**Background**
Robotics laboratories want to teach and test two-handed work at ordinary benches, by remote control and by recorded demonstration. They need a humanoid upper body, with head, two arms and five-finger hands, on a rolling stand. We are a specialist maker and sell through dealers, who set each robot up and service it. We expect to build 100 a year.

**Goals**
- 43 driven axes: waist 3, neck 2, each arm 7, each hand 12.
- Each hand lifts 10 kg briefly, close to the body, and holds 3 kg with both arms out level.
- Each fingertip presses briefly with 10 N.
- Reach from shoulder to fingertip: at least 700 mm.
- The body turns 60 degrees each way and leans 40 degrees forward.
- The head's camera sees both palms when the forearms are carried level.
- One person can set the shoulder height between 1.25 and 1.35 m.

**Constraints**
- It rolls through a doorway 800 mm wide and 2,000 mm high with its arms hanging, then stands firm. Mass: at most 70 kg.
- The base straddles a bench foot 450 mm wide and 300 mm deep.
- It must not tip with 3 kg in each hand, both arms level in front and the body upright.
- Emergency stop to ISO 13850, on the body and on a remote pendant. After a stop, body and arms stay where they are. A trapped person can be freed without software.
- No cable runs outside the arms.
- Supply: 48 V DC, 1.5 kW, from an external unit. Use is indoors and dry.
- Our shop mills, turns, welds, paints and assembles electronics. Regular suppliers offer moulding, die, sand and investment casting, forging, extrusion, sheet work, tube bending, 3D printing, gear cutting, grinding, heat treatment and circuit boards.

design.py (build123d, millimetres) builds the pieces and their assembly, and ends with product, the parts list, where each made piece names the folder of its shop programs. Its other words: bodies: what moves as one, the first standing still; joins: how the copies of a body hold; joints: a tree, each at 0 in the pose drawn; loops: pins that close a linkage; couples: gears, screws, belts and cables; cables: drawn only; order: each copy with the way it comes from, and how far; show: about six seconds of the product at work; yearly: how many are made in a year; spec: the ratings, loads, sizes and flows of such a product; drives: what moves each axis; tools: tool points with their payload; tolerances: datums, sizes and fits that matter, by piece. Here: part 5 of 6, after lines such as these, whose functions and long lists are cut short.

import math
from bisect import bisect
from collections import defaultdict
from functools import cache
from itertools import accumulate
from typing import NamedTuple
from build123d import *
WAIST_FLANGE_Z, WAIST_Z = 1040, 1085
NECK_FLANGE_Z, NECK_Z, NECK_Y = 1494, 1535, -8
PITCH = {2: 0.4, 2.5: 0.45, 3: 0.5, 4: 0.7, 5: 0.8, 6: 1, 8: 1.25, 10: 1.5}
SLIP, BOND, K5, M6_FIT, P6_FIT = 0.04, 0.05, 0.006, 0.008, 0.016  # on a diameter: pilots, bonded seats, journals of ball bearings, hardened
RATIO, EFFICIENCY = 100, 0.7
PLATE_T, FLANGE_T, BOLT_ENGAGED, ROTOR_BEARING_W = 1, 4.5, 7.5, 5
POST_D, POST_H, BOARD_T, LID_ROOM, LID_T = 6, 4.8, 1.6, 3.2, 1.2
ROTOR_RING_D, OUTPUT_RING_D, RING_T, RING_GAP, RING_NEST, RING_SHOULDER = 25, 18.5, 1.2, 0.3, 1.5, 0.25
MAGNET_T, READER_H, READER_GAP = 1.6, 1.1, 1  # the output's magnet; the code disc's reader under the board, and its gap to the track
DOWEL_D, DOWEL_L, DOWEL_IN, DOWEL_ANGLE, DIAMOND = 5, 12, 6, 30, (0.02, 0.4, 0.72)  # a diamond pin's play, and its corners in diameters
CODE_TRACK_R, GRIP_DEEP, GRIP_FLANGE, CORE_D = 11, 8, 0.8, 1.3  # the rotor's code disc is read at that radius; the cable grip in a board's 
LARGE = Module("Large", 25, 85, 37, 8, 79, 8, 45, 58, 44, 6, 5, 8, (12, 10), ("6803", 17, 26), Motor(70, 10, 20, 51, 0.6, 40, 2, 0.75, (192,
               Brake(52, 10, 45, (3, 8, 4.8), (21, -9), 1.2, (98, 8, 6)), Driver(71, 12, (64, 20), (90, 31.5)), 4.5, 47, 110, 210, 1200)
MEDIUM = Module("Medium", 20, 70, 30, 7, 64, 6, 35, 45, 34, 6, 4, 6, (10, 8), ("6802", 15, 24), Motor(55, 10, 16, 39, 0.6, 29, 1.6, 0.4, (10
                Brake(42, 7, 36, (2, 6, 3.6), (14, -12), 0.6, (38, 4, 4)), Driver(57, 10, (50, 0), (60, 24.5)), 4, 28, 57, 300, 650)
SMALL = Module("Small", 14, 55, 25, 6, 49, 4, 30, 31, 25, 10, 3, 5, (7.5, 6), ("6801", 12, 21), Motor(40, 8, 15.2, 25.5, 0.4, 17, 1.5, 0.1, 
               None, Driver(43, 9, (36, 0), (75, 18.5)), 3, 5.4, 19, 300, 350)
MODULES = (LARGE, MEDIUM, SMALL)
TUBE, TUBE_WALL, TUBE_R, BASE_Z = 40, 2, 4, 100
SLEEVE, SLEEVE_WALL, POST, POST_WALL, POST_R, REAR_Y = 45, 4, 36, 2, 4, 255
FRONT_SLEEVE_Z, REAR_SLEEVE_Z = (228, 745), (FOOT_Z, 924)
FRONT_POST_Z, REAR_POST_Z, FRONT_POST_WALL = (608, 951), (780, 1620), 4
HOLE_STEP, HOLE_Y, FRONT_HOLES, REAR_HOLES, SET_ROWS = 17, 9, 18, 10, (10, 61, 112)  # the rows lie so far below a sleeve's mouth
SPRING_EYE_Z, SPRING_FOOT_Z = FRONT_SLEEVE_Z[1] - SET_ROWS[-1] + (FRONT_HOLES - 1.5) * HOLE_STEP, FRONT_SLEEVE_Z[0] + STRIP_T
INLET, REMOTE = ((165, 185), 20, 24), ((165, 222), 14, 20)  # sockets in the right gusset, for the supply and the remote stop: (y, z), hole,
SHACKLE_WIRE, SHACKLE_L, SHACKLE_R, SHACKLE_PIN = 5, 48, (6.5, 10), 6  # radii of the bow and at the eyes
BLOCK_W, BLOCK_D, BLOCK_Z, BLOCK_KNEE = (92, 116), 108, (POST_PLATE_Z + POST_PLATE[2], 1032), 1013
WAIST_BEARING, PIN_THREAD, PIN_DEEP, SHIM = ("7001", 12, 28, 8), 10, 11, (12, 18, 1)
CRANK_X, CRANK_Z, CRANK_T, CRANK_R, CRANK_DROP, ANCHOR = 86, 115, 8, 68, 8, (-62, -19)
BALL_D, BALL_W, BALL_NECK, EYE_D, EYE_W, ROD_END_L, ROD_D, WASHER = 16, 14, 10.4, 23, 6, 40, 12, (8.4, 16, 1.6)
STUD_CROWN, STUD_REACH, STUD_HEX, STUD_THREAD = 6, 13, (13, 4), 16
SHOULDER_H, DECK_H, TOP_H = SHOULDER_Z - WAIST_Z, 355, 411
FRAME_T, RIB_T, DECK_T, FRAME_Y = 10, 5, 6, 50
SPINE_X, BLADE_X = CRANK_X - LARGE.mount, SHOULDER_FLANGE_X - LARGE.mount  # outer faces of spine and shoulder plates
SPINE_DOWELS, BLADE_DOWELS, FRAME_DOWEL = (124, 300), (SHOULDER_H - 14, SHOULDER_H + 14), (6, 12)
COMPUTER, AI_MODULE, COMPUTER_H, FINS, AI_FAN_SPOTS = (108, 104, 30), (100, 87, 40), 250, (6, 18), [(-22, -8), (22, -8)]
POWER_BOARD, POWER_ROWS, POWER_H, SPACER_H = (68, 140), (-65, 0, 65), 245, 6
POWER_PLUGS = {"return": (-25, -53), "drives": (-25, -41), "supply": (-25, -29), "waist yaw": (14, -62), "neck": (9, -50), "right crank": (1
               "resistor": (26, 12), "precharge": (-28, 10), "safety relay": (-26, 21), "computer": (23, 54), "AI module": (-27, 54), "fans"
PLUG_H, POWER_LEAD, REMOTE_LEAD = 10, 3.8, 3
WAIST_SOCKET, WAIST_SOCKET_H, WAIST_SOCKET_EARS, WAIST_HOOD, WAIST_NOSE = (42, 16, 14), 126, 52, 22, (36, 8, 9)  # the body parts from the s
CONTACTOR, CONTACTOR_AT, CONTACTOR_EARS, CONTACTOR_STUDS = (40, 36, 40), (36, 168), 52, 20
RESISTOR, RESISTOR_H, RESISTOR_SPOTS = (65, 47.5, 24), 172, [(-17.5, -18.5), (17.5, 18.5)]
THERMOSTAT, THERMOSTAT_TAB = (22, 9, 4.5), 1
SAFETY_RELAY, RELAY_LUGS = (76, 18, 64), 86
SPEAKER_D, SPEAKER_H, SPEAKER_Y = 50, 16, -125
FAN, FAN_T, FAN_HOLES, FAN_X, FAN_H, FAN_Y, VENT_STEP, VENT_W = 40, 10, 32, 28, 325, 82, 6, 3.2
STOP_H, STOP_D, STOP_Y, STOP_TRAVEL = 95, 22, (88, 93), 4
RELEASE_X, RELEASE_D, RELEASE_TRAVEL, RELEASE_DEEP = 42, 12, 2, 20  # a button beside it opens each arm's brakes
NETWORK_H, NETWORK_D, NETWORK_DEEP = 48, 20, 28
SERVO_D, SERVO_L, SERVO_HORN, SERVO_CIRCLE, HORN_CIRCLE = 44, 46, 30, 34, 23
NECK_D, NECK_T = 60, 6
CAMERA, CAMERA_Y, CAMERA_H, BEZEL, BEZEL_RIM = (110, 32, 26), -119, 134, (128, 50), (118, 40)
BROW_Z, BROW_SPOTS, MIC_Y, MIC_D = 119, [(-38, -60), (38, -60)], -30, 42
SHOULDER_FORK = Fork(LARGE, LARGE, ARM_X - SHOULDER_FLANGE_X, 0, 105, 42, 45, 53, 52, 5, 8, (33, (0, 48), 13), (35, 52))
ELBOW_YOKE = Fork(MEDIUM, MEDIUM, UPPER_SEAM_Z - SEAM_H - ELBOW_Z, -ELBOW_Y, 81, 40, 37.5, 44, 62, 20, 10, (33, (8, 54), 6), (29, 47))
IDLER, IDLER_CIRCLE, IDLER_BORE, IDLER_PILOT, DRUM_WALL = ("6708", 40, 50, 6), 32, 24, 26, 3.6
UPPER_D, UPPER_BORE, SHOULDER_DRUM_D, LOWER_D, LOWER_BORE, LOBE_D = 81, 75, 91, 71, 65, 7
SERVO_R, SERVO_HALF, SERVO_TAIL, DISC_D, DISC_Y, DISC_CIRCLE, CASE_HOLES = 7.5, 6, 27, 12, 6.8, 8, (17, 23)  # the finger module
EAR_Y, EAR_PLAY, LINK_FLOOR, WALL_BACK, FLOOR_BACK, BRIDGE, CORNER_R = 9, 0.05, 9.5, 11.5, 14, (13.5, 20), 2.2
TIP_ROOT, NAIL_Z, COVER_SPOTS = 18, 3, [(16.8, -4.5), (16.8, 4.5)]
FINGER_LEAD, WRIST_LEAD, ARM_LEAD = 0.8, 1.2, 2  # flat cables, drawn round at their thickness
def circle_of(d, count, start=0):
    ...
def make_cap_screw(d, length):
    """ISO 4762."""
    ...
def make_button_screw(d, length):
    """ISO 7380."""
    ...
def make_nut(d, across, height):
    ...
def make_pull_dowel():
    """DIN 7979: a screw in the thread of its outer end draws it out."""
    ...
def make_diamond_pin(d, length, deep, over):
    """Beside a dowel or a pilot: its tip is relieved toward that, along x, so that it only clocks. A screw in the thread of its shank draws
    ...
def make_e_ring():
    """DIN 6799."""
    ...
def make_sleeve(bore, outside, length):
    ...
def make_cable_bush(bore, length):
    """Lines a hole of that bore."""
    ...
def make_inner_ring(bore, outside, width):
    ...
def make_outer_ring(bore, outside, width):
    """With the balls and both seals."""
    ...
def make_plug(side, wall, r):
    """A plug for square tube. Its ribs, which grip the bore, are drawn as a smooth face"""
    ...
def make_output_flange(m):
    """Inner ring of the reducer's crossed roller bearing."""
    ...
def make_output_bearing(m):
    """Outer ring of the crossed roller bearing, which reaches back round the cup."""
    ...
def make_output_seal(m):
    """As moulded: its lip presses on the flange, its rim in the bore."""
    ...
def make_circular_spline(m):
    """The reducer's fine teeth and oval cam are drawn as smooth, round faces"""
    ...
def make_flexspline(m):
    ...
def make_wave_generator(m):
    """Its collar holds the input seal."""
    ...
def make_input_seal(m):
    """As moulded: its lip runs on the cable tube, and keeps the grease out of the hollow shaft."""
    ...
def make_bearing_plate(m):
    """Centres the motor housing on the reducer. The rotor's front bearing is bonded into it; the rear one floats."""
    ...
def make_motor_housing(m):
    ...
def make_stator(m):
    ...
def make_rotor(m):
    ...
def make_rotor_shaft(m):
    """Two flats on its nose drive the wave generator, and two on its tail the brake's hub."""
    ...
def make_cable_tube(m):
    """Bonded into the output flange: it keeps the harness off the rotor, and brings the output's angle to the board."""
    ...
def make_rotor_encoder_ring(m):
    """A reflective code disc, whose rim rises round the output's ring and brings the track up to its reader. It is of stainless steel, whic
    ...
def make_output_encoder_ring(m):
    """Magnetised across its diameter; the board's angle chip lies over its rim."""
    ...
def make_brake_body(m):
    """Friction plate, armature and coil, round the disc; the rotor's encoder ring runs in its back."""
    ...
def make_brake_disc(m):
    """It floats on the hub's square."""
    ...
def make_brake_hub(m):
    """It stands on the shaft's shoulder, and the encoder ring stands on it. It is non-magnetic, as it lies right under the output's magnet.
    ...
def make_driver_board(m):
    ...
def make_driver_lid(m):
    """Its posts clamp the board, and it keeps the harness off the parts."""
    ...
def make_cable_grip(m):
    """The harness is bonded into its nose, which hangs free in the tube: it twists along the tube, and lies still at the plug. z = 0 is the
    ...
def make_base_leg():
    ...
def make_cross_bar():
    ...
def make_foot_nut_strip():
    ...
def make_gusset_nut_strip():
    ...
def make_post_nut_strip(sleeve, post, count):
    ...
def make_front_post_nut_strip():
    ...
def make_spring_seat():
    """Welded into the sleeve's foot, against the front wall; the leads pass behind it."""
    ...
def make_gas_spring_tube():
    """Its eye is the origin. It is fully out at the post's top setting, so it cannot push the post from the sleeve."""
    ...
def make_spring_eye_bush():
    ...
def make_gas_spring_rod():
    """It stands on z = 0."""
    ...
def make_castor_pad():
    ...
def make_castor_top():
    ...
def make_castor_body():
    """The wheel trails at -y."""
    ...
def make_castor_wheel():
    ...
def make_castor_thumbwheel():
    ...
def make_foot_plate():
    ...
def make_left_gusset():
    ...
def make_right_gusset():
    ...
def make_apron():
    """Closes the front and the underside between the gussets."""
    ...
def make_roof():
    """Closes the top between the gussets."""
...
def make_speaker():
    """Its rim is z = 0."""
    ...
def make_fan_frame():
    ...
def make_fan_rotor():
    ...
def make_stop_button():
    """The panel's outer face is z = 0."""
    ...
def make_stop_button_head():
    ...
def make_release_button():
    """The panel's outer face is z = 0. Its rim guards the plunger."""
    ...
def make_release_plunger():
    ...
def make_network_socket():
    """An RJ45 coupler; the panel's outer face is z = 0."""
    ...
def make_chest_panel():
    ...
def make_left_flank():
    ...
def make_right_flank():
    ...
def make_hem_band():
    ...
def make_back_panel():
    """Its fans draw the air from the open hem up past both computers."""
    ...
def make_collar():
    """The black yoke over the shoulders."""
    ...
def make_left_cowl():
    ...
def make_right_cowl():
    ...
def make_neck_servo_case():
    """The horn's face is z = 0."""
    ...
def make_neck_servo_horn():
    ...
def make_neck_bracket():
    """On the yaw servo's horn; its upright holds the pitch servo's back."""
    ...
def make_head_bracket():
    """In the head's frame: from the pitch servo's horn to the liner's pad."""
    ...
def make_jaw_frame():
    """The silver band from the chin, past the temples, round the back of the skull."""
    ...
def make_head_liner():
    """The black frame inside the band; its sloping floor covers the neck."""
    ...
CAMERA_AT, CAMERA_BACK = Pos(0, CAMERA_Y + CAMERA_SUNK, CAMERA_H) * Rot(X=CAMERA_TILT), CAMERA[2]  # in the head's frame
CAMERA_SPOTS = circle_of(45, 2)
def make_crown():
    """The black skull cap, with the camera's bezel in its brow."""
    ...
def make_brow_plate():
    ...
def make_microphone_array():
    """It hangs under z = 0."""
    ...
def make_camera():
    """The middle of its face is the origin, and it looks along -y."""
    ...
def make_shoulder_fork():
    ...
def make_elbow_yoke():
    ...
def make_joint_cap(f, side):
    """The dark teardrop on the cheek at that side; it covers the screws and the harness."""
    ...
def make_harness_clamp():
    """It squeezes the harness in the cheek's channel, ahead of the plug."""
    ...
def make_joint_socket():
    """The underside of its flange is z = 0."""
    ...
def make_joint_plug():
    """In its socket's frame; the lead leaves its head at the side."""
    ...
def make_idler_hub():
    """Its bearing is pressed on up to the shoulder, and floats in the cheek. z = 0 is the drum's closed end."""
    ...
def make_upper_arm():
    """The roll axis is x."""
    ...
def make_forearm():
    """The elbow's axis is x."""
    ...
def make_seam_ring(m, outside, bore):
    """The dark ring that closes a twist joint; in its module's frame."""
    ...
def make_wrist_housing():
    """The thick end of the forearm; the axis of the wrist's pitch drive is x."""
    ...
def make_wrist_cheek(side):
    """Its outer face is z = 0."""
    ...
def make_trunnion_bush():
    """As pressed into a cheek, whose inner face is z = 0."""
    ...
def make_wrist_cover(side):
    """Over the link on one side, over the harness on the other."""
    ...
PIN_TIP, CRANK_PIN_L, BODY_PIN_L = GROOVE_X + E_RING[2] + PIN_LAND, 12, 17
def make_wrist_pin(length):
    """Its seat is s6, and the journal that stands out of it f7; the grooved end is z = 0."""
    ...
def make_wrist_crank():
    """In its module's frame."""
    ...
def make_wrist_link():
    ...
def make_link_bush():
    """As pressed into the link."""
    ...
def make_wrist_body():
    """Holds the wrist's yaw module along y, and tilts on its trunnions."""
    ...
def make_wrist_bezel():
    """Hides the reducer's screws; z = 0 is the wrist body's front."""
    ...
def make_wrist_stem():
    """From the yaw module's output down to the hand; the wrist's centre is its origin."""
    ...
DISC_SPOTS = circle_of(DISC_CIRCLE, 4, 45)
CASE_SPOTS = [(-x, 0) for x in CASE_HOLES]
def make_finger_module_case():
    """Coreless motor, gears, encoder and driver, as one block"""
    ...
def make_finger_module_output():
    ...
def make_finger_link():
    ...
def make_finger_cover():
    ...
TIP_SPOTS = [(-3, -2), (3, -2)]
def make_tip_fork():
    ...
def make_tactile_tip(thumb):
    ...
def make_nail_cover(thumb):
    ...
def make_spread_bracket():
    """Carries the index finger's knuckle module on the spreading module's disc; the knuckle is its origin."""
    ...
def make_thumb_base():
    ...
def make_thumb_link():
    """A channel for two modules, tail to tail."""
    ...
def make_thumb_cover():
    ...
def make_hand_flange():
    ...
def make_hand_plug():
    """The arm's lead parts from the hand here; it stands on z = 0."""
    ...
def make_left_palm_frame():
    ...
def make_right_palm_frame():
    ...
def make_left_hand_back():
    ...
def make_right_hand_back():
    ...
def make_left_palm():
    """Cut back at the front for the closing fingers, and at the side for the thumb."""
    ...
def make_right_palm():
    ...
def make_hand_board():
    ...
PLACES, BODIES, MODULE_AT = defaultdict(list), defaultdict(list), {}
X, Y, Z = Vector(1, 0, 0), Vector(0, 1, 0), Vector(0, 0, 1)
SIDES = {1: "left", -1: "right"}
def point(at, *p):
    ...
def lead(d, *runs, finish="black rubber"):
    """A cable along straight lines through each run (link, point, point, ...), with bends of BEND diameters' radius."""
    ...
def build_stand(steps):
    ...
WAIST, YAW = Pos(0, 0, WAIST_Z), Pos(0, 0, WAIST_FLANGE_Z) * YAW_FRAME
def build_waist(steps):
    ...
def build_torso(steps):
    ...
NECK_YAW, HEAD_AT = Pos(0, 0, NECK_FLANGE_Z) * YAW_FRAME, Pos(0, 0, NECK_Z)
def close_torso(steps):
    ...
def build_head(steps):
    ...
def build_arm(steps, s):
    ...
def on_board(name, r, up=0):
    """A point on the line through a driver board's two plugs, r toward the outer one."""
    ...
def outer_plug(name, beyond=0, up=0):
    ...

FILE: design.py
def wire_torso():
    link = "torso"

    def at(*points):
        return [point(WAIST, *p) for p in points]

    def plug(name, x):
        y, z = POWER_PLUGS[name]
        return at((SPINE_X + SPACER_H + BOARD_T + PLUG_H, y, POWER_H + z), (x, y, POWER_H + z))

    def pair(points, aside):
        for s, colour in ((-1, "red"), (1, "black")):
            lead(1.6, (link, *(p + aside * s for p in points)), finish=f"{colour} plastic")

    def terminal(name):
        y, z = POWER_PLUGS[name]
        return at((SPINE_X + SPACER_H + BOARD_T + 7, y - 5, POWER_H + z))

    def up_the_post(start, beside, x, y, pole):
        """From a socket in the stand, behind the gas spring and through the yaw module, to the waist's plug. What a lower setting leaves over lies in a loop between the gussets."""
        return ("stand", *start, (beside, behind, 300), (beside, behind, SPRING_EYE_Z + 6), (x, y, BLOCK_Z[0] - 5), (x, y, BLOCK_Z[0] + 10)), *through_cross(x, y, pole)

    def through_cross(x, y, pole):
        return ("waist yoke", (x, y, WAIST_FLANGE_Z + 10)), (link, *at((x, y, 24), (x, y, 50 + y), (pole, poles, 62 + y), (pole, poles, socket_top - WAIST_SOCKET[1] - WAIST_HOOD)))

    poles, socket_top, behind = -FRAME_Y - RIB_T - WAIST_SOCKET[2] / 2, WAIST_SOCKET_H + WAIST_SOCKET[1] / 2, 9.5
    studs = -FRAME_Y - RIB_T - CONTACTOR[2] - 3
    (mid, high), inner, outer = CONTACTOR_AT, CONTACTOR_AT[0] - CONTACTOR_STUDS / 2, CONTACTOR_AT[0] + CONTACTOR_STUDS / 2
    ways = {-1: at((-3, poles, 150), (-3, studs, 142), (-outer, studs, 142), (-outer, studs, high - 4.5)),
            1: [*at((3, poles, 142), (2, -69, 156), (2, -69, 197), (59, -69, 197), (59, -45, 198)), *terminal("return")]}
    for s, colour in ((-1, "red"), (1, "black")):
        (y, z), x = INLET[0], 2 * s
        start = [(-3.5, y, z - 4 * s), (13, y, z - 4 * s), (13, 110, z + 5 - 4 * s), (x, 50, 202), (x, behind, 212)]
        lead(POWER_LEAD, *up_the_post(start, x, x, 0, 3 * s), finish=f"{colour} rubber")
        lead(POWER_LEAD, (link, *at((3 * s, poles, socket_top)), *ways[s]), finish=f"{colour} rubber")
    for way in ([*at((-outer, studs, high + 4.5), (-outer, studs, 198), (64, -88, 198), (60, -60, 211), (60, -46, 211)), *terminal("supply")], at((4.5 - inner, studs, high), (inner - 4.5, studs, high)),
                [*at((outer + 4.5, studs, high), (70, studs, high), (70, studs, 204), (67, -48, 204)), *terminal("drives")]):
        lead(POWER_LEAD, (link, *way), finish="red rubber")
    way = plug("precharge", 84) + at((84, -28, 211), (68, -40, 211), (68, -70, 211), (76, -106, 211))
    for s, stud in ((1, inner), (-1, outer)):  # across the second contactor
        lead(1.6, (link, *(p + (X + Z) * s for p in way), *at((stud, -106, 196), (stud, studs, high + 4.5))), finish="red plastic")
    lead(3, (link, *plug("resistor", 86), *at((86, 26, 205), (63, 36, 205), (63, 66, 205), (63, 66, RESISTOR_H), (RESISTOR[0] / 2, 66, RESISTOR_H))))

    under, over = POWER_H - SAFETY_RELAY[1] / 2, POWER_H + SAFETY_RELAY[1] / 2
    start = [(-3.5, *REMOTE[0]), (10, *REMOTE[0]), (10, 110, 215), (-7, 60, 200), (-7, behind, 214)]
    lead(REMOTE_LEAD, *up_the_post(start, -7, 0, -3.1, -10), finish="yellow plastic")
    lead(REMOTE_LEAD, (link, *at((-10, poles, socket_top), (-10, poles, 144), (-9, -66, 156), (-9, -66, 200), (-60, -66, 200), (-60, -30, 200), (-60, -30, under))), finish="yellow plastic")
    lead(3, (link, *at((mid - CONTACTOR[0] / 2, -82, high), (CONTACTOR[0] / 2 - mid, -82, high))))
    lead(3, (link, *at((-mid, -78, high + CONTACTOR[1] / 2), (-mid, -78, 199), (-67, -78, 204), (-67, -36, 207), (-70, -20, 214), (-70, -20, under))))
    lead(ARM_LEAD, (link, *plug("safety relay", 79), *at((79, -16, 284), (79, -16, 333), (-80, -16, 333), (-80, -30, 300), (-80, -30, over))))
    pair(at((-64, 28, under), (-64, 28, 204), (-64, 68, 204), (-60, 68, STOP_H + 10), (-30, 66, STOP_H), (-STOP_D / 2, 66, STOP_H)), X * 2 + Y * 2)  # a twin lead for each of the button's contacts
    warm, plane = RESISTOR_H + RESISTOR_SPOTS[1][1], FRAME_Y + RIB_T + 3 + THERMOSTAT[2]
    lead(2, (link, *at((-3, plane, warm), (-3, plane + 8, warm), (-59, plane + 8, warm), (-59, 60, 200), (-59, 18, 200), (-59, 18, under))), finish="yellow plastic")  # the resistor's thermostat
    button, edge = STOP_Y[1] - RELEASE_DEEP + 3, RELEASE_D / 2
    lead(2.4, (link, *plug("release", 90), *at((90, 36, 212), (68, 38, 210), (68, button, 210), (68, button, STOP_H), (RELEASE_X + edge, button, STOP_H))))
    lead(1.6, (link, *at((RELEASE_X, button, STOP_H - edge), (RELEASE_X, button, STOP_H - 20), (-RELEASE_X, button, STOP_H - 20), (-RELEASE_X, button, STOP_H - edge))))
    lead(3, (link, *at((42, 70, COMPUTER_H - COMPUTER[1] / 2), (42, 70, 140), (25, 70, 120), (25, 70, NETWORK_H), (NETWORK_D / 2, 70, NETWORK_H))), finish="blue plastic")  # Ethernet to the outside

    lead(ARM_LEAD, (link, *plug("waist yaw", 72), *at((72, -30, 186), (64, -43, 198), (64, -63, 198), (48, -64, 192), (10, -66, 192), (10, -66, 152), (10, poles, 142), (10, poles, socket_top))))
    (yoke, low), (_, *upper) = through_cross(0, 3.2, 10)
    lead(ARM_LEAD, (link, *upper[::-1]), (yoke, low), ("stand", on_board("waist yaw", -3.2, 0.6), on_board("waist yaw", -9.9, 0.6)))
    for name, x, y in (("left crank", 79, -8), ("right crank", 74, 5)):
        lead(2.4, (link, *plug(name, x), *at((x, y, 190), (x, y, LEAD_SLOT_H), (22, y, LEAD_SLOT_H)), outer_plug(name, LEAD_SLOT_H - CRANK_Z - LARGE.board.plug[1]), outer_plug(name)))
    lead(2.4, (link, *plug("left shoulder pitch", 73), *at((73, 6, 362)), outer_plug("left shoulder pitch", 28), outer_plug("left shoulder pitch")))
    lead(2.4, (link, *plug("right shoulder pitch", 79), *at((79, 18, 333), (-73, 18, 333), (-73, 6, 362)), outer_plug("right shoulder pitch", 28), outer_plug("right shoulder pitch")))
    lead(ARM_LEAD, (link, *plug("neck", 83), *at((83, 0, 230), (83, 0, 327), (3, 0, 327), (3, 0, DECK_H + DECK_T + 2))))
    for name, (w, _, _), s in (("computer", COMPUTER, 1), ("AI module", AI_MODULE, -1)):
        lead(3, (link, *plug(name, 72), *at((72, s * 74, 287), (w / 2, s * 74, 287))))
    lead(3, (link, *at((-COMPUTER[0] / 2, 70, 213), (-90, 70, 213), (-90, -70, 213), (-AI_MODULE[0] / 2, -70, 213))), finish="blue plastic")  # Ethernet
    pair(plug("fans", 84) + at((84, 74, 290), (72, 74, 311), (FAN_X + FAN / 2, 74, 311)), Y * 1 + Z * 1)
    pair(at((FAN_X - FAN / 2, 74, FAN_H), (FAN / 2 - FAN_X, 74, FAN_H)), Y * 1.3)
    top = COMPUTER_H + AI_MODULE[1] / 2
    pair(at((12, -80, top), (12, -80, top + 9), (6, SPEAKER_Y + SPEAKER_H + 8, top + 9), (6, SPEAKER_Y + SPEAKER_H, top + 9)), X * 3)
    neck = NECK_FLANGE_Z + NECK_T + 6

    def up_the_jaw(behind):
        """Along the inside of the jaw frame's left side, so that the open face stays empty."""
        return [point(HEAD_AT, x, y + behind, z) for x, y, z in ((6, 22, 36), (54, 0, 70), (62, -2, 98), (60, 14, 138))]

    lead(3, (link, *at((-2, -72, top), (-2, -72, top + 17), (-2, 0, top + 17), (-2, 0, DECK_H))), ("neck", (-2, 0, neck), (-2, 24, neck), (-2, 24, NECK_Z)),
         ("head", *up_the_jaw(0), (0, 12, NECK_Z + CAMERA_H + 10), *(point(HEAD_AT * CAMERA_AT, 0, CAMERA_BACK + back, 0) for back in (20, 0))))  # USB
    lead(ARM_LEAD, (link, *at((3, -72, top), (3, -72, top + 17), (2, 3.2, top + 17), (0.8, 3.2, DECK_H))), ("neck", (0.8, 3.2, neck), (2, 28, neck), (2, 28, NECK_Z)),
         ("head", *up_the_jaw(4), (7, 10, NECK_Z + CAMERA_H - 4), (0, MIC_Y, NECK_Z + CAMERA_H - 4), (0, MIC_Y, NECK_Z + BROW_Z)))  # the microphones' own USB
    lead(ARM_LEAD, (link, (3, 0, NECK_FLANGE_Z - 12)), ("neck", (3, 0, neck), (8, 22, neck), (8, 22, NECK_Z), (8, NECK_Y + SERVO_D / 2, NECK_Z)))


ORDER = []
build_stand(ORDER)
build_waist(ORDER)
build_torso(ORDER)
close_torso(ORDER)
build_head(ORDER)
for arm_side in SIDES:
    build_arm(ORDER, arm_side)
wire_torso()

# ================================================================ product
STEEL, ALU, STRONG_ALU, CAST_ALU, NYLON = "mild steel S235", "aluminium 6061-T6", "aluminium 7075-T6", "aluminium A356", "PA12"
BLACK, MATT, GLOSS, GRAPHITE = "#19191b paint", "#141416 paint", "#0c0c0e gloss paint", "#38383b paint"
SILVER, PEARL, WHITE, BLACK_ALU, SILVER_ALU = "#d9dadc paint", "#d6dce1 paint", "#e6e7ea paint", "black anodised", "#d9dadc anodised"
CASTOR, ROD_END, FAN_UNIT = "levelling castor, wheel 42, plate 55 x 55, 50 kg", "rod end M8, male, bore 8, high misalignment, 10 kN", "axial fan 40 x 40 x 10, 12 V, 11 m3/h"
STUD_ROD_END = "studded rod end M8, male, ball stud M8 x 16, 25 degrees of tilt, 10 kN"
GAS_SPRING = "gas spring 8 / 18, stroke 300, 420 N, with eye 8.1"
RELEASE_SWITCH = "push button, momentary, 12 mm, 1 NO, 60 V 2 A"
JOINT_PLUG = "round panel socket 12 mm with angled plug, keyed and latched, 2 poles 16 A and 4 poles 4 A, 60 V"
WAIST_PLUG = "rectangular connector with latch and cable clamp, keyed, 4 poles 40 A and 12 poles 3 A, 125 V"
STOP_SWITCH = "emergency stop mushroom switch, latching, short body, 22 mm, 2 NC"
AI_UNIT = "AI computer module 275 TOPS with carrier, heat sink and two fans, 12 V 50 W"
NECK_SERVO = "geared servo actuator 44 x 48, bore 14, with absolute encoder and driver, 48 V, CAN, 6 N m"
FINGER_MODULE = "geared finger servo module with coreless motor, absolute encoder and driver, 24 V, 1.5 N m"


def made(folder, material, finish, **more):
    return {"folder": folder, "material": material, "finish": finish, **more}


def bought(name, material, finish, grams, **more):
    return {"bought": name, "material": material, "finish": finish, "grams": grams, **more}


def thread(male, d, start, end, pitch=None):
    return {"male": male, "d": d, "pitch": pitch or PITCH[d], "from": list(start), "to": list(end)}


CASE_THREADS = [thread(False, 2, *ends) for x, _ in CASE_SPOTS for s in (-1, 1) for ends in (((x, s * SERVO_HALF, 0), (x, s * 2, 0)), ((x, 0, s * SERVO_R), (x, 0, s * 3.5)))]
DISC_THREADS = [thread(False, 2, (x, DISC_Y, z), (x, 3.4, z)) for x, z in DISC_SPOTS] + [thread(False, 2, (0, EAR_PLAY - DISC_Y, 0), (0, -3, 0))]
TIP_THREADS = [thread(False, 2, (TIP_ROOT, y, z), (TIP_ROOT + 5.5, y, z)) for y, z in TIP_SPOTS]

def module_units(m):
    """What is bought for a module."""
    k, n, g = m.motor, m.name, m.gear_grams
    gear = f"strain wave reducer, flat unit {m.size}, {RATIO} to 1, {m.gear_rated} N m, with crossed roller bearing"
    motor = f"frameless brushless servo motor kit {k.od} x {k.stack}, 48 V, {k.torque} N m"
    parts = (("body", "steel", "zinc steel"), ("disc", "steel with friction lining", "dark grey"), ("hub", "stainless steel 303", "bright steel"))
    brake = {f"{n} brake {piece}": bought(f"spring-applied brake {b.torque} N m, 48 V, with non-magnetic square hub, bore {m.stub}, {b.od} x {b.t}", material, finish, grams)
             for (piece, material, finish), grams in zip(parts, b.grams)} if (b := m.brake) else {}
    return {**brake, f"{n} output flange": bought(gear, "bearing steel", "bright steel", 0.26 * g, threads=[thread(False, m.out_thread, (*p, 0), (*p, m.out_engaged + 2)) for p in m.out_spots]),
            f"{n} output bearing": bought(gear, "bearing steel", "ground steel", 0.45 * g), f"{n} output seal": bought(gear, "rubber NBR", "black rubber", 2), f"{n} input seal": bought(gear, "rubber NBR", "black rubber", 0.3),
            f"{n} circular spline": bought(gear, "ductile iron", "grey steel", 0.13 * g), f"{n} flexspline": bought(gear, "alloy steel", "bright steel", 0.05 * g),
            f"{n} wave generator": bought(gear, "bearing steel", "bright steel", 0.11 * g),
            f"{n} motor stator": bought(motor, "silicon steel and potted copper", "copper", k.grams[0]), f"{n} motor rotor": bought(motor, "steel ring with neodymium magnets", "nickel", k.grams[1]),
            f"{n} rotor encoder ring": bought(f"reflective optical code disc {ROTOR_RING_D} on a dished hub, 612 lines at radius {CODE_TRACK_R}, bore {m.stub}", "stainless steel 316", "bright steel", 5),
            f"{n} output encoder ring": bought(f"ring magnet {OUTPUT_RING_D} x {m.tube[0] - 2 * RING_SHOULDER:g} x {MAGNET_T} for an absolute encoder, N48SH, diametrically magnetised", "sintered neodymium", "nickel", 2.2)}


STANDARDS = {"Cap screw": "ISO4762", "Sunk screw": "ISO10642", "Button screw": "ISO7380", "Tapping screw": "TAPPING", "Dowel": "ISO2338"}
BRIGHT_SCREWS = ("Cap screw M3x8", "Sunk screw M2x6")
PIECES = {
    "Base leg": made("base_leg", STEEL, BLACK),
    "Cross bar": made("cross_bar", STEEL, BLACK),
    "Castor pad": made("castor_pad", STEEL, BLACK),
    "Foot plate": made("foot_plate", STEEL, BLACK),
    "Left gusset": made("left_gusset", STEEL, BLACK),
    "Right gusset": made("right_gusset", STEEL, BLACK),
    "Apron": made("apron", STEEL, BLACK),
    "Roof": made("roof", STEEL, BLACK),
    "Front sleeve": made("front_sleeve", STEEL, BLACK),
    "Rear sleeve": made("rear_sleeve", STEEL, BLACK),
    "Front post": made("front_post", STEEL, BLACK),
    "Rear post": made("rear_post", STEEL, BLACK),
    "Post plate": made("post_plate", STEEL, BLACK),
    "Tether lug": made("tether_lug", STEEL, BLACK),
    "Foot nut strip": made("foot_nut_strip", STEEL, BLACK),
    "Gusset nut strip": made("gusset_nut_strip", STEEL, BLACK),
    "Front post nut strip": made("front_post_nut_strip", STEEL, BLACK),
    "Rear post nut strip": made("rear_post_nut_strip", STEEL, BLACK),
    "Spring seat": made("spring_seat", STEEL, BLACK),
    "Gas spring tube": bought(GAS_SPRING, "steel", BLACK, 220),
    "Gas spring rod": bought(GAS_SPRING, "steel", "chrome", 125),
    "Spring eye bush": made("spring_eye_bush", "stainless steel 303", "bright steel"),
    "Castor top": bought(CASTOR, "steel", BLACK, 80),
    "Castor body": bought(CASTOR, "aluminium", "#b9b8b2 paint", 200),
    "Castor thumbwheel": bought(CASTOR, "nylon", "#b3202c plastic", 15),
    "Castor wheel": bought(CASTOR, "nylon", "black plastic", 30),
    "Leg plug": bought("ribbed insert for square tube 40 x 2", "LDPE", "black plastic", 6),
    "Post plug": bought("ribbed insert for square tube 36 x 2", "LDPE", "black plastic", 5),
    "Shackle": bought("long shackle 5 mm, bow", "stainless steel", "blackened steel", 18, threads=[thread(False, SHACKLE_PIN, (-SHACKLE_HALF, 0, 0), (SHACKLE_WIRE - SHACKLE_HALF, 0, 0))]),
    "Shackle pin": bought("screw pin M6 for shackle 5 mm", "stainless steel", "blackened steel", 7, threads=[thread(True, SHACKLE_PIN, (-SHACKLE_HALF, 0, 0), (7 - SHACKLE_HALF, 0, 0))]),
    "Supply inlet": bought("flange socket, 2 poles with screw terminals, 125 V 40 A", "brass", "nickel", 60),
    "Remote stop socket": bought("flange socket M12, 8 poles, 30 V 2 A", "brass", "nickel", 25),
    "Waist block": made("waist_block", ALU, BLACK_ALU),
    "Waist face plate": made("waist_face_plate", ALU, BLACK_ALU),
    "Waist side cover": made("waist_side_cover", NYLON, MATT),
    "Spine plate": made("spine_plate", ALU, BLACK_ALU),
    "Shoulder plate": made("shoulder_plate", ALU, BLACK_ALU),
    "Front rib": made("front_rib", ALU, BLACK_ALU),
    "Back rib": made("back_rib", ALU, BLACK_ALU),
    "Neck deck": made("neck_deck", ALU, BLACK_ALU),
    "Neck bracket": made("neck_bracket", ALU, BLACK_ALU),
    "Head bracket": made("head_bracket", ALU, BLACK_ALU),
    "Waist yoke": made("waist_yoke", STRONG_ALU, BLACK_ALU),
    "Waist cross": made("waist_cross", STRONG_ALU, BLACK_ALU),
    "Waist crank": made("waist_crank", STRONG_ALU, BLACK_ALU),
    "Anchor bar": made("anchor_bar", "alloy steel 42CrMo4", "blackened steel"),
    "Push rod": made("push_rod", "steel C45", "blackened steel"),
    "Waist pin": bought("low-head shoulder screw 12 f9 x 12, M10, 12.9", "alloy steel", "blackened steel", 22, threads=[thread(True, PIN_THREAD, (0, 0, 0), (0, 0, -PIN_DEEP))]),
    "Waist shim": bought("shim ring DIN 988 12 x 18 x 1", "spring steel", "bright steel", 1.1),
    "Hardened washer": bought("washer ISO 7089 8, 300 HV", "hardened steel", "blackened steel", 1.8),
    "Pull dowel": bought("hardened dowel pin with inside thread DIN 7979 5 m6 x 12", "hardened steel", "ground steel", 1.6),
    "Diamond pin": bought("hardened diamond locating pin with inside thread, shank 5 m6, tip 4.98, 12 long", "hardened steel", "ground steel", 1.4),
    "Frame diamond pin": bought("hardened diamond locating pin with inside thread, shank 6 p6, tip 5.98, 12 long", "hardened steel", "ground steel", 2),
    "Rod end": bought(ROD_END, "steel", "blackened steel", 26, threads=[thread(True, 8, (0, 0, 16), (0, 0, ROD_END_L))]),
    "Rod end ball": bought(ROD_END, "bearing steel", "bright steel", 9),
    "Stud rod end": bought(STUD_ROD_END, "steel", "blackened steel", 26, threads=[thread(True, 8, (0, 0, 16), (0, 0, ROD_END_L))]),
    "Rod end stud": bought(STUD_ROD_END, "hardened alloy steel", "bright steel", 28, threads=[thread(True, 8, (-STUD_REACH, 0, 0), (-STUD_REACH - STUD_THREAD, 0, 0))]),
    "Large motor housing": made("large_motor_housing", ALU, BLACK_ALU),
    "Large bearing plate": made("large_bearing_plate", ALU, BLACK_ALU),
    "Large rotor shaft": made("large_rotor_shaft", "stainless steel 303", "bright steel"),
    "Large cable tube": made("large_cable_tube", "stainless steel 303", "bright steel"),
    "Medium motor housing": made("medium_motor_housing", ALU, BLACK_ALU),
    "Medium bearing plate": made("medium_bearing_plate", ALU, BLACK_ALU),
    "Medium rotor shaft": made("medium_rotor_shaft", "stainless steel 303", "bright steel"),
    "Medium cable tube": made("medium_cable_tube", "stainless steel 303", "bright steel"),
    "Small motor housing": made("small_motor_housing", ALU, BLACK_ALU),
    "Small bearing plate": made("small_bearing_plate", ALU, BLACK_ALU),
    "Small rotor shaft": made("small_rotor_shaft", "stainless steel 303", "bright steel"),
    "Small cable tube": made("small_cable_tube", "stainless steel 303", "bright steel"),
    "Large driver board": made("large_driver_board", "FR4", "green"),
    "Large driver lid": made("large_driver_lid", NYLON, "black plastic"),
    "Medium driver board": made("medium_driver_board", "FR4", "green"),
    "Medium driver lid": made("medium_driver_lid", NYLON, "black plastic"),
    "Small driver board": made("small_driver_board", "FR4", "green"),
    "Small driver lid": made("small_driver_lid", NYLON, "black plastic"),
    "Computer": bought("fanless x86 computer, 12 V 35 W", "aluminium", BLACK_ALU, 450),
    "AI module": bought(AI_UNIT, "aluminium", BLACK_ALU, 500),
    "AI module fan rotor": bought(AI_UNIT, "PBT", "dark grey plastic", 7),
    "Contactor": bought("DC contactor 60 V 50 A with mirror contact, coil 12 V 2 W with suppressor", "plastic and copper", "black plastic", 120),
    "Safety relay": bought("safety relay, two channels, monitored reset, two instant and two delayed outputs, 12 V 2 W", "plastic", "yellow plastic", 110),
    "Brake resistor": bought("aluminium-housed resistor 4.7 ohm, 100 W", "aluminium", "aluminium", 115),
    "Hand plug": bought("panel plug 8 mm, snap-in, 5 poles, 60 V 3 A", "PA6 and brass", "black plastic", 1.5),
    "Power board": made("power_board", "FR4", "green"),
    "Hand board": made("hand_board", "FR4", "green"),
    "Board spacer": bought("spacer sleeve 3.2 x 6 x 6", "aluminium", "aluminium", 0.3),
    "Cable bush 3.2x3.5": bought("PVC sleeving 2.2 x 0.5, cut to 3.5", "PVC", "black plastic", 0.02),
    "Cable bush 4.5x4": bought("PVC sleeving 3.5 x 0.5, cut to 4", "PVC", "black plastic", 0.03),
    "Cable bush 8x3": bought("PVC sleeving 7 x 0.5, cut to 3", "PVC", "black plastic", 0.04),
    "Cable bush 6x9": bought("PVC sleeving 5 x 0.5, cut to 9", "PVC", "black plastic", 0.1),
    "Cable bush 10x6": bought("PVC sleeving 9 x 0.5, cut to 6", "PVC", "black plastic", 0.12),
    "Cable bush 16x6": bought("PVC sleeving 15 x 0.5, cut to 6", "PVC", "black plastic", 0.19),
    "Cable bush 16x22": bought("PVC sleeving 15 x 0.5, cut to 22", "PVC", "black plastic", 0.7),
    "Waist socket": bought(WAIST_PLUG, "PBT and brass", "black plastic", 22),
    "Waist plug": bought(WAIST_PLUG, "PBT and brass", "black plastic", 26),
    "Joint socket": bought(JOINT_PLUG, "PA6 and brass", "black plastic", 2.5),
    "Joint plug": bought(JOINT_PLUG, "PA6 and brass", "black plastic", 2.5),
    "Resistor thermostat": bought("bimetal thermostat with screw tab, opens at 100 C, 48 V 1 A", "PPS and copper", "black plastic", 2),
    "Release button": bought(RELEASE_SWITCH, "plastic", "black plastic", 5, threads=[thread(True, RELEASE_D, (0, 0, 0), (0, 0, -12), 0.75)]),
    "Release plunger": bought(RELEASE_SWITCH, "plastic", "yellow plastic", 0.5),
    "Release button nut": bought("panel nut M12 x 0.75", "brass", "nickel", 2, threads=[thread(False, RELEASE_D, (0, 0, 0), (0, 0, 3), 0.75)]),
    "Network socket": bought("RJ45 panel coupler, Cat 6, shielded, M20", "plastic and brass", "black plastic", 16, threads=[thread(True, NETWORK_D, (0, 0, 0), (0, 0, -14), 1)]),
    "Network socket nut": bought("panel nut M20 x 1", "plastic", "black plastic", 2, threads=[thread(False, NETWORK_D, (0, 0, 0), (0, 0, 5), 1)]),
    "Speaker": bought("full-range loudspeaker 50 mm, 4 ohm, 3 W", "steel", "black plastic", 35),
    "Fan frame": bought(FAN_UNIT, "PBT", "black plastic", 10),
    "Fan rotor": bought(FAN_UNIT, "PBT", "dark grey plastic", 7),
    "Stop button": bought(STOP_SWITCH, "plastic", "black plastic", 43, threads=[thread(True, STOP_D, (0, 0, 0), (0, 0, -14), 1)]),
    "Stop button head": bought(STOP_SWITCH, "plastic", "red plastic", 12),
    "Stop button nut": bought("panel nut M22 x 1", "plastic", "black plastic", 2, threads=[thread(False, STOP_D, (0, 0, 0), (0, 0, 5), 1)]),
    "Chest panel": made("chest_panel", NYLON, PEARL, inside=MATT),
    "Back panel": made("back_panel", NYLON, PEARL, inside=MATT),
    "Left flank": made("left_flank", NYLON, MATT),
    "Right flank": made("right_flank", NYLON, MATT),
    "Collar": made("collar", NYLON, MATT),
    "Hem band": made("hem_band", NYLON, GRAPHITE),
    "Left cowl": made("left_cowl", NYLON, GRAPHITE),
    "Right cowl": made("right_cowl", NYLON, GRAPHITE),
    "Jaw frame": made("jaw_frame", NYLON, SILVER),
    "Head liner": made("head_liner", NYLON, MATT),
    "Crown": made("crown", NYLON, GLOSS),
    "Brow plate": made("brow_plate", NYLON, "black plastic"),
    "Wrist bezel": made("wrist_bezel", NYLON, SILVER),
    "Finger cover": made("finger_cover", NYLON, WHITE),
    "Thumb cover": made("thumb_cover", NYLON, WHITE),
    "Left hand back": made("left_hand_back", NYLON, WHITE),
    "Right hand back": made("right_hand_back", NYLON, WHITE),
    "Left palm": made("left_palm", NYLON, MATT),
    "Right palm": made("right_palm", NYLON, MATT),
    "Neck servo case": bought(NECK_SERVO, "aluminium", BLACK_ALU, 150, threads=[thread(False, 3, (*p, SERVO_L + 2), (*p, SERVO_L - 5)) for p in circle_of(SERVO_CIRCLE, 4, 45)]),
    "Neck servo horn": bought(NECK_SERVO, "steel", "blackened steel", 30, threads=[thread(False, 3, (*p, 0), (*p, 7)) for p in circle_of(HORN_CIRCLE, 4)]),
    "Camera": bought("stereo depth camera, 87 x 58 degrees, USB 3, 5 V", "aluminium and glass", "#6f7276 paint", 110, threads=[thread(False, 3, (x, CAMERA_BACK, z), (x, CAMERA_BACK - 6, z)) for x, z in CAMERA_SPOTS]),
    "Microphone array": bought("microphone array module, USB, 5 V", "plastic", "black plastic", 20),
    "Shoulder fork": made("shoulder_fork", CAST_ALU, SILVER),
    "Upper arm": made("upper_arm", CAST_ALU, SILVER),
    "Elbow yoke": made("elbow_yoke", CAST_ALU, SILVER),
    "Forearm": made("forearm", CAST_ALU, SILVER),
    "Wrist housing": made("wrist_housing", CAST_ALU, SILVER),
    "Wrist body": made("wrist_body", CAST_ALU, SILVER),
    "Shoulder drive cap": made("shoulder_drive_cap", NYLON, BLACK),
    "Shoulder idler cap": made("shoulder_idler_cap", NYLON, BLACK),
    "Elbow drive cap": made("elbow_drive_cap", NYLON, BLACK),
    "Elbow idler cap": made("elbow_idler_cap", NYLON, BLACK),
    "Harness clamp": made("harness_clamp", ALU, "aluminium"),
    "Large cable grip": made("large_cable_grip", NYLON, "black plastic"),
    "Medium cable grip": made("medium_cable_grip", NYLON, "black plastic"),
    "Idler hub": made("idler_hub", STRONG_ALU, "aluminium"),
    "Upper seam ring": made("upper_seam_ring", NYLON, MATT),
    "Lower seam ring": made("lower_seam_ring", NYLON, MATT),
    "Wrist crank": made("wrist_crank", STRONG_ALU, SILVER_ALU),
    "Wrist stem": made("wrist_stem", STRONG_ALU, SILVER_ALU),
    "Wrist link cheek": made("wrist_link_cheek", STRONG_ALU, SILVER_ALU),
    "Wrist harness cheek": made("wrist_harness_cheek", STRONG_ALU, SILVER_ALU),
    "Trunnion bush": bought("flanged plain bush 15 x 17 x 4, flange 23, plastic", "bearing plastic", "dark grey plastic", 0.6),
    "Wrist crank pin": made("wrist_crank_pin", "bearing steel 100Cr6", "ground steel"),
    "Wrist body pin": made("wrist_body_pin", "bearing steel 100Cr6", "ground steel"),
    "Link bush": bought("plain bush 6 x 8 x 4, steel-backed bronze and PTFE", "steel and bronze", "bronze", 0.6),
    "Retaining ring": {"bought": "DIN6799 4", "finish": "blackened steel"},
    "Wrist link": made("wrist_link", STRONG_ALU, SILVER_ALU),
    "Wrist link cover": made("wrist_link_cover", NYLON, SILVER),
    "Wrist harness cover": made("wrist_harness_cover", NYLON, SILVER),
    "Hand flange": made("hand_flange", STRONG_ALU, BLACK_ALU),
    "Left palm frame": made("left_palm_frame", STRONG_ALU, BLACK_ALU),
    "Right palm frame": made("right_palm_frame", STRONG_ALU, BLACK_ALU),
    "Finger link": made("finger_link", STRONG_ALU, BLACK_ALU),
    "Tip fork": made("tip_fork", STRONG_ALU, BLACK_ALU),
    "Spread bracket": made("spread_bracket", STRONG_ALU, BLACK_ALU),
    "Thumb base": made("thumb_base", STRONG_ALU, BLACK_ALU),
    "Thumb link": made("thumb_link", STRONG_ALU, BLACK_ALU),
    "Finger module case": bought(FINGER_MODULE, "aluminium and steel", BLACK_ALU, 34, threads=CASE_THREADS),
    "Finger module output": bought(FINGER_MODULE, "steel", "bright steel", 4, threads=DISC_THREADS),
    "Finger tactile tip": bought("tactile fingertip sensor, 12 x 10 points", "moulded plastic with a soft skin", "black rubber", 5, threads=TIP_THREADS),
    "Finger nail cover": made("finger_nail_cover", NYLON, WHITE),
    "Thumb tactile tip": bought("tactile thumbtip sensor, 12 x 10 points", "moulded plastic with a soft skin", "black rubber", 8, threads=TIP_THREADS),
    "Thumb nail cover": made("thumb_nail_cover", NYLON, WHITE),
    "Lock nut M8": {"bought": "ISO4035 M8", "finish": "blackened steel"},
    **{name: entry for m in MODULES for name, entry in module_units(m).items()},
    **{f"Bearing {size} {race} ring": {"bought": f"BEARING {size}"} for size in ("6801", "6802", "6803") for race in ("inner", "outer")},
    **{f"Bearing 6708 {race} ring": bought("thin section ball bearing 6708 2RS, 40 x 50 x 6", "bearing steel", "bright steel", grams) for race, grams in (("inner", 9), ("outer", 14))},
    **{f"Bearing 7001 {race} ring": bought("angular contact ball bearing 7001 A, 12 x 28 x 8, 30 degrees", "bearing steel", "bright steel", grams) for race, grams in (("inner", 6), ("outer", 15))},
    **{name: {"bought": f"{STANDARDS[kind]} {name.split()[-1]}", "finish": "zinc steel" if name in BRIGHT_SCREWS else "blackened steel"} for name in PLACES if (kind := name.rpartition(" ")[0]) in STANDARDS},
}


def each(name, piece):
    return [at * piece for at in PLACES[name]]


if __name__ == "__main__":
    assembly = Compound(children=[
        *each("Base leg", make_base_leg()),  # Base leg
        *each("Cross bar", make_cross_bar()),  # Cross bar
        *each("Castor pad", make_castor_pad()),  # Castor pad
        *each("Foot plate", make_foot_plate()),  # Foot plate
        *each("Left gusset", make_left_gusset()),  # Left gusset
        *each("Right gusset", make_right_gusset()),  # Right gusset
        *each("Apron", make_apron()),  # Apron
        *each("Roof", make_roof()),  # Roof
        *each("Front sleeve", make_front_sleeve()),  # Front sleeve
        *each("Rear sleeve", make_rear_sleeve()),  # Rear sleeve
        *each("Front post", make_front_post()),  # Front post
        *each("Rear post", make_rear_post()),  # Rear post
        *each("Post plate", make_post_plate()),  # Post plate
        *each("Tether lug", make_tether_lug()),  # Tether lug
        *each("Foot nut strip", make_foot_nut_strip()),  # Foot nut strip
        *each("Gusset nut strip", make_gusset_nut_strip()),  # Gusset nut strip
        *each("Front post nut strip", make_front_post_nut_strip()),  # Front post nut strip
        *each("Spring seat", make_spring_seat()),  # Spring seat
        *each("Gas spring tube", make_gas_spring_tube()),  # Gas spring tube
        *each("Gas spring rod", make_gas_spring_rod()),  # Gas spring rod
        *each("Spring eye bush", make_spring_eye_bush()),  # Spring eye bush
        *each("Rear post nut strip", make_post_nut_strip(REAR_SLEEVE_Z, REAR_POST_Z, REAR_HOLES)),  # Rear post nut strip
        *each("Castor top", make_castor_top()),  # Castor top
        *each("Castor body", make_castor_body()),  # Castor body
        *each("Castor thumbwheel", make_castor_thumbwheel()),  # Castor thumbwheel
        *each("Castor wheel", make_castor_wheel()),  # Castor wheel
        *each("Leg plug", make_plug(TUBE, TUBE_WALL, TUBE_R)),  # Leg plug
        *each("Post plug", make_plug(POST, POST_WALL, POST_R)),  # Post plug
        *each("Shackle", make_shackle()),  # Shackle
        *each("Shackle pin", make_shackle_pin()),  # Shackle pin
        *each("Supply inlet", make_socket(INLET)),  # Supply inlet
        *each("Remote stop socket", make_socket(REMOTE)),  # Remote stop socket
        *each("Waist block", make_waist_block()),  # Waist block
        *each("Waist face plate", make_waist_face_plate()),  # Waist face plate
        *each("Waist side cover", make_waist_side_cover()),  # Waist side cover
        *each("Spine plate", make_spine_plate()),  # Spine plate
        *each("Shoulder plate", make_shoulder_plate()),  # Shoulder plate
        *each("Front rib", make_front_rib()),  # Front rib
        *each("Back rib", make_back_rib()),  # Back rib
        *each("Neck deck", make_neck_deck()),  # Neck deck
        *each("Neck bracket", make_neck_bracket()),  # Neck bracket
        *each("Head bracket", make_head_bracket()),  # Head bracket
        *each("Waist yoke", make_waist_yoke()),  # Waist yoke
        *each("Waist cross", make_waist_cross()),  # Waist cross
        *each("Waist crank", make_waist_crank()),  # Waist crank
        *each("Anchor bar", make_anchor_bar()),  # Anchor bar
        *each("Push rod", make_push_rod()),  # Push rod
        *each("Waist pin", make_waist_pin()),  # Waist pin
        *each("Waist shim", make_sleeve(*SHIM)),  # Waist shim
        *each("Hardened washer", make_sleeve(*WASHER)),  # Hardened washer
        *each("Pull dowel", make_pull_dowel()),  # Pull dowel
        *each("Diamond pin", make_diamond_pin(DOWEL_D, DOWEL_L, DOWEL_IN, M6_FIT)),  # Diamond pin
        *each("Frame diamond pin", make_diamond_pin(*FRAME_DOWEL, FRAME_DOWEL_IN, P6_FIT)),  # Frame diamond pin
        *each("Rod end", make_rod_end()),  # Rod end
        *each("Rod end ball", make_rod_end_ball()),  # Rod end ball
        *each("Stud rod end", make_rod_end()),  # Stud rod end
        *each("Rod end stud", make_rod_end_stud()),  # Rod end stud
        *each("Large motor housing", make_motor_housing(LARGE)),  # Large motor housing
        *each("Large bearing plate", make_bearing_plate(LARGE)),  # Large bearing plate
        *each("Large rotor shaft", make_rotor_shaft(LARGE)),  # Large rotor shaft
        *each("Large cable tube", make_cable_tube(LARGE)),  # Large cable tube
        *each("Large output flange", make_output_flange(LARGE)),  # Large output flange
        *each("Large output bearing", make_output_bearing(LARGE)),  # Large output bearing
        *each("Large output seal", make_output_seal(LARGE)),  # Large output seal
        *each("Large circular spline", make_circular_spline(LARGE)),  # Large circular spline
        *each("Large flexspline", make_flexspline(LARGE)),  # Large flexspline
        *each("Large wave generator", make_wave_generator(LARGE)),  # Large wave generator
        *each("Large input seal", make_input_seal(LARGE)),  # Large input seal
        *each("Large motor stator", make_stator(LARGE)),  # Large motor stator
        *each("Large motor rotor", make_rotor(LARGE)),  # Large motor rotor
        *each("Large rotor encoder ring", make_rotor_encoder_ring(LARGE)),  # Large rotor encoder ring
        *each("Large output encoder ring", make_output_encoder_ring(LARGE)),  # Large output encoder ring
        *each("Medium motor housing", make_motor_housing(MEDIUM)),  # Medium motor housing
        *each("Medium bearing plate", make_bearing_plate(MEDIUM)),  # Medium bearing plate
        *each("Medium rotor shaft", make_rotor_shaft(MEDIUM)),  # Medium rotor shaft
        *each("Medium cable tube", make_cable_tube(MEDIUM)),  # Medium cable tube
        *each("Medium output flange", make_output_flange(MEDIUM)),  # Medium output flange
        *each("Medium output bearing", make_output_bearing(MEDIUM)),  # Medium output bearing
        *each("Medium output seal", make_output_seal(MEDIUM)),  # Medium output seal
        *each("Medium circular spline", make_circular_spline(MEDIUM)),  # Medium circular spline
        *each("Medium flexspline", make_flexspline(MEDIUM)),  # Medium flexspline
        *each("Medium wave generator", make_wave_generator(MEDIUM)),  # Medium wave generator
        *each("Medium input seal", make_input_seal(MEDIUM)),  # Medium input seal
        *each("Medium motor stator", make_stator(MEDIUM)),  # Medium motor stator
        *each("Medium motor rotor", make_rotor(MEDIUM)),  # Medium motor rotor
        *each("Medium rotor encoder ring", make_rotor_encoder_ring(MEDIUM)),  # Medium rotor encoder ring
        *each("Medium output encoder ring", make_output_encoder_ring(MEDIUM)),  # Medium output encoder ring
        *each("Small motor housing", make_motor_housing(SMALL)),  # Small motor housing
        *each("Small bearing plate", make_bearing_plate(SMALL)),  # Small bearing plate
        *each("Small rotor shaft", make_rotor_shaft(SMALL)),  # Small rotor shaft
        *each("Small cable tube", make_cable_tube(SMALL)),  # Small cable tube
        *each("Small output flange", make_output_flange(SMALL)),  # Small output flange
        *each("Small output bearing", make_output_bearing(SMALL)),  # Small output bearing
        *each("Small output seal", make_output_seal(SMALL)),  # Small output seal
        *each("Small circular spline", make_circular_spline(SMALL)),  # Small circular spline
        *each("Small flexspline", make_flexspline(SMALL)),  # Small flexspline
        *each("Small wave generator", make_wave_generator(SMALL)),  # Small wave generator
        *each("Small input seal", make_input_seal(SMALL)),  # Small input seal
        *each("Small motor stator", make_stator(SMALL)),  # Small motor stator
        *each("Small motor rotor", make_rotor(SMALL)),  # Small motor rotor
        *each("Small rotor encoder ring", make_rotor_encoder_ring(SMALL)),  # Small rotor encoder ring
        *each("Small output encoder ring", make_output_encoder_ring(SMALL)),  # Small output encoder ring
        *each("Large driver board", make_driver_board(LARGE)),  # Large driver board
        *each("Large driver lid", make_driver_lid(LARGE)),  # Large driver lid
        *each("Medium driver board", make_driver_board(MEDIUM)),  # Medium driver board
        *each("Medium driver lid", make_driver_lid(MEDIUM)),  # Medium driver lid
        *each("Small driver board", make_driver_board(SMALL)),  # Small driver board
        *each("Small driver lid", make_driver_lid(SMALL)),  # Small driver lid
        *each("Large brake body", make_brake_body(LARGE)),  # Large brake body
        *each("Large brake disc", make_brake_disc(LARGE)),  # Large brake disc
        *each("Large brake hub", make_brake_hub(LARGE)),  # Large brake hub
        *each("Medium brake body", make_brake_body(MEDIUM)),  # Medium brake body
        *each("Medium brake disc", make_brake_disc(MEDIUM)),  # Medium brake disc
        *each("Medium brake hub", make_brake_hub(MEDIUM)),  # Medium brake hub
        *each("Bearing 6801 inner ring", make_inner_ring(*SMALL.bearing[1:], ROTOR_BEARING_W)),  # Bearing 6801 inner ring
        *each("Bearing 6801 outer ring", make_outer_ring(*SMALL.bearing[1:], ROTOR_BEARING_W)),  # Bearing 6801 outer ring
        *each("Bearing 6802 inner ring", make_inner_ring(*MEDIUM.bearing[1:], ROTOR_BEARING_W)),  # Bearing 6802 inner ring
        *each("Bearing 6802 outer ring", make_outer_ring(*MEDIUM.bearing[1:], ROTOR_BEARING_W)),  # Bearing 6802 outer ring
        *each("Bearing 6803 inner ring", make_inner_ring(*LARGE.bearing[1:], ROTOR_BEARING_W)),  # Bearing 6803 inner ring
        *each("Bearing 6803 outer ring", make_outer_ring(*LARGE.bearing[1:], ROTOR_BEARING_W)),  # Bearing 6803 outer ring
        *each("Bearing 6708 inner ring", make_inner_ring(*IDLER[1:])),  # Bearing 6708 inner ring
        *each("Bearing 6708 outer ring", make_outer_ring(*IDLER[1:])),  # Bearing 6708 outer ring
        *each("Bearing 7001 inner ring", make_inner_ring(*WAIST_BEARING[1:])),  # Bearing 7001 inner ring
        *each("Bearing 7001 outer ring", make_outer_ring(*WAIST_BEARING[1:])),  # Bearing 7001 outer ring
        *each("Computer", make_computer(COMPUTER, FINS[0])),  # Computer
        *each("AI module", make_ai_module()),  # AI module
        *each("AI module fan rotor", make_fan_rotor()),  # AI module fan rotor
        *each("Contactor", make_contactor()),  # Contactor
        *each("Safety relay", make_safety_relay()),  # Safety relay
        *each("Brake resistor", make_brake_resistor()),  # Brake resistor
        *each("Hand plug", make_hand_plug()),  # Hand plug
        *each("Power board", make_power_board()),  # Power board
        *each("Hand board", make_hand_board()),  # Hand board

        *each("Board spacer", make_sleeve(3.2, 6, SPACER_H)),  # Board spacer
        *each("Cable bush 3.2x3.5", make_cable_bush(3.2, 3.5)),  # Cable bush 3.2x3.5
        *each("Cable bush 4.5x4", make_cable_bush(4.5, 4)),  # Cable bush 4.5x4
        *each("Cable bush 8x3", make_cable_bush(8, 3)),  # Cable bush 8x3
        *each("Cable bush 6x9", make_cable_bush(6, 9)),  # Cable bush 6x9
        *each("Cable bush 10x6", make_cable_bush(10, 6)),  # Cable bush 10x6
        *each("Cable bush 16x6", make_cable_bush(16, 6)),  # Cable bush 16x6
        *each("Cable bush 16x22", make_cable_bush(16, 22)),  # Cable bush 16x22
        *each("Waist socket", make_waist_socket()),  # Waist socket
        *each("Waist plug", make_waist_plug()),  # Waist plug
        *each("Joint socket", make_joint_socket()),  # Joint socket
        *each("Joint plug", make_joint_plug()),  # Joint plug
        *each("Resistor thermostat", make_thermostat()),  # Resistor thermostat
        *each("Release button", make_release_button()),  # Release button
        *each("Release plunger", make_release_plunger()),  # Release plunger
        *each("Release button nut", make_nut(RELEASE_D, 15, 3)),  # Release button nut
        *each("Network socket", make_network_socket()),  # Network socket
        *each("Network socket nut", make_nut(NETWORK_D, 25, 5)),  # Network socket nut
        *each("Speaker", make_speaker()),  # Speaker
        *each("Fan frame", make_fan_frame()),  # Fan frame
        *each("Fan rotor", make_fan_rotor()),  # Fan rotor
        *each("Stop button", make_stop_button()),  # Stop button
        *each("Stop button head", make_stop_button_head()),  # Stop button head
        *each("Stop button nut", make_nut(STOP_D, 27, 5)),  # Stop button nut
        *each("Chest panel", make_chest_panel()),  # Chest panel
        *each("Back panel", make_back_panel()),  # Back panel
        *each("Left flank", make_left_flank()),  # Left flank
        *each("Right flank", make_right_flank()),  # Right flank
        *each("Collar", make_collar()),  # Collar
        *each("Hem band", make_hem_band()),  # Hem band
        *each("Left cowl", make_left_cowl()),  # Left cowl
        *each("Right cowl", make_right_cowl()),  # Right cowl
        *each("Jaw frame", make_jaw_frame()),  # Jaw frame
        *each("Head liner", make_head_liner()),  # Head liner
        *each("Crown", make_crown()),  # Crown
        *each("Brow plate", make_brow_plate()),  # Brow plate
        *each("Wrist bezel", make_wrist_bezel()),  # Wrist bezel
        *each("Finger cover", make_finger_cover()),  # Finger cover
        *each("Thumb cover", make_thumb_cover()),  # Thumb cover
        *each("Left hand back", make_left_hand_back()),  # Left hand back
        *each("Right hand back", make_right_hand_back()),  # Right hand back
        *each("Left palm", make_left_palm()),  # Left palm
        *each("Right palm", make_right_palm()),  # Right palm
        *each("Neck servo case", make_neck_servo_case()),  # Neck servo case
        *each("Neck servo horn", make_neck_servo_horn()),  # Neck servo horn
        *each("Camera", make_camera()),  # Camera
        *each("Microphone array", make_microphone_array()),  # Microphone array
        *each("Shoulder fork", make_shoulder_fork()),  # Shoulder fork
        *each("Upper arm", make_upper_arm()),  # Upper arm
        *each("Elbow yoke", make_elbow_yoke()),  # Elbow yoke
        *each("Forearm", make_forearm()),  # Forearm
        *each("Wrist housing", make_wrist_housing()),  # Wrist housing
        *each("Wrist body", make_wrist_body()),  # Wrist body
        *each("Shoulder drive cap", make_joint_cap(SHOULDER_FORK, 1)),  # Shoulder drive cap
        *each("Shoulder idler cap", make_joint_cap(SHOULDER_FORK, -1)),  # Shoulder idler cap
        *each("Elbow drive cap", make_joint_cap(ELBOW_YOKE, 1)),  # Elbow drive cap
        *each("Elbow idler cap", make_joint_cap(ELBOW_YOKE, -1)),  # Elbow idler cap
        *each("Idler hub", make_idler_hub()),  # Idler hub
        *each("Harness clamp", make_harness_clamp()),  # Harness clamp
        *each("Large cable grip", make_cable_grip(LARGE)),  # Large cable grip
        *each("Medium cable grip", make_cable_grip(MEDIUM)),  # Medium cable grip
        *each("Upper seam ring", make_seam_ring(MEDIUM, UPPER_D, UPPER_BORE)),  # Upper seam ring
        *each("Lower seam ring", make_seam_ring(SMALL, LOWER_D, LOWER_BORE)),  # Lower seam ring
        *each("Wrist crank", make_wrist_crank()),  # Wrist crank
        *each("Wrist stem", make_wrist_stem()),  # Wrist stem
        *each("Wrist link cheek", make_wrist_cheek(1)),  # Wrist link cheek
        *each("Wrist harness cheek", make_wrist_cheek(-1)),  # Wrist harness cheek
        *each("Trunnion bush", make_trunnion_bush()),  # Trunnion bush
        *each("Wrist crank pin", make_wrist_pin(CRANK_PIN_L)),  # Wrist crank pin
        *each("Wrist body pin", make_wrist_pin(BODY_PIN_L)),  # Wrist body pin
        *each("Link bush", make_link_bush()),  # Link bush
        *each("Retaining ring", make_e_ring()),  # Retaining ring
        *each("Wrist link", make_wrist_link()),  # Wrist link
        *each("Wrist link cover", make_wrist_cover(1)),  # Wrist link cover
        *each("Wrist harness cover", make_wrist_cover(-1)),  # Wrist harness cover
        *each("Hand flange", make_hand_flange()),  # Hand flange
        *each("Left palm frame", make_left_palm_frame()),  # Left palm frame
        *each("Right palm frame", make_right_palm_frame()),  # Right palm frame
        *each("Finger link", make_finger_link()),  # Finger link
        *each("Tip fork", make_tip_fork()),  # Tip fork
        *each("Spread bracket", make_spread_bracket()),  # Spread bracket
        *each("Thumb base", make_thumb_base()),  # Thumb base
        *each("Thumb link", make_thumb_link()),  # Thumb link
        *each("Finger module case", make_finger_module_case()),  # Finger module case
        *each("Finger module output", make_finger_module_output()),  # Finger module output
        *each("Finger tactile tip", make_tactile_tip(False)),  # Finger tactile tip
        *each("Finger nail cover", make_nail_cover(False)),  # Finger nail cover
        *each("Thumb tactile tip", make_tactile_tip(True)),  # Thumb tactile tip
        *each("Thumb nail cover", make_nail_cover(True)),  # Thumb nail cover
        *each("Lock nut M8", make_nut(8, 13, LOCK_NUT_H)),  # Lock nut M8
        *each("Button screw M3x6", make_button_screw(3, 6)),  # Button screw M3x6
        *each("Button screw M3x8", make_button_screw(3, 8)),  # Button screw M3x8
        *each("Button screw M5x12", make_button_screw(5, 12)),  # Button screw M5x12
        *each("Button screw M5x16", make_button_screw(5, 16)),  # Button screw M5x16
        *each("Button screw M5x8", make_button_screw(5, 8)),  # Button screw M5x8
        *each("Button screw M8x25", make_button_screw(8, 25)),  # Button screw M8x25
        *each("Cap screw M2x6", make_cap_screw(2, 6)),  # Cap screw M2x6
        *each("Cap screw M3x10", make_cap_screw(3, 10)),  # Cap screw M3x10
        *each("Cap screw M3x12", make_cap_screw(3, 12)),  # Cap screw M3x12
        *each("Cap screw M3x14", make_cap_screw(3, 14)),  # Cap screw M3x14
        *each("Cap screw M3x20", make_cap_screw(3, 20)),  # Cap screw M3x20
        *each("Cap screw M3x25", make_cap_screw(3, 25)),  # Cap screw M3x25
        *each("Cap screw M3x30", make_cap_screw(3, 30)),  # Cap screw M3x30
        *each("Cap screw M3x35", make_cap_screw(3, 35)),  # Cap screw M3x35
        *each("Cap screw M3x45", make_cap_screw(3, 45)),  # Cap screw M3x45
        *each("Cap screw M3x8", make_cap_screw(3, 8)),  # Cap screw M3x8
        *each("Cap screw M4x10", make_cap_screw(4, 10)),  # Cap screw M4x10
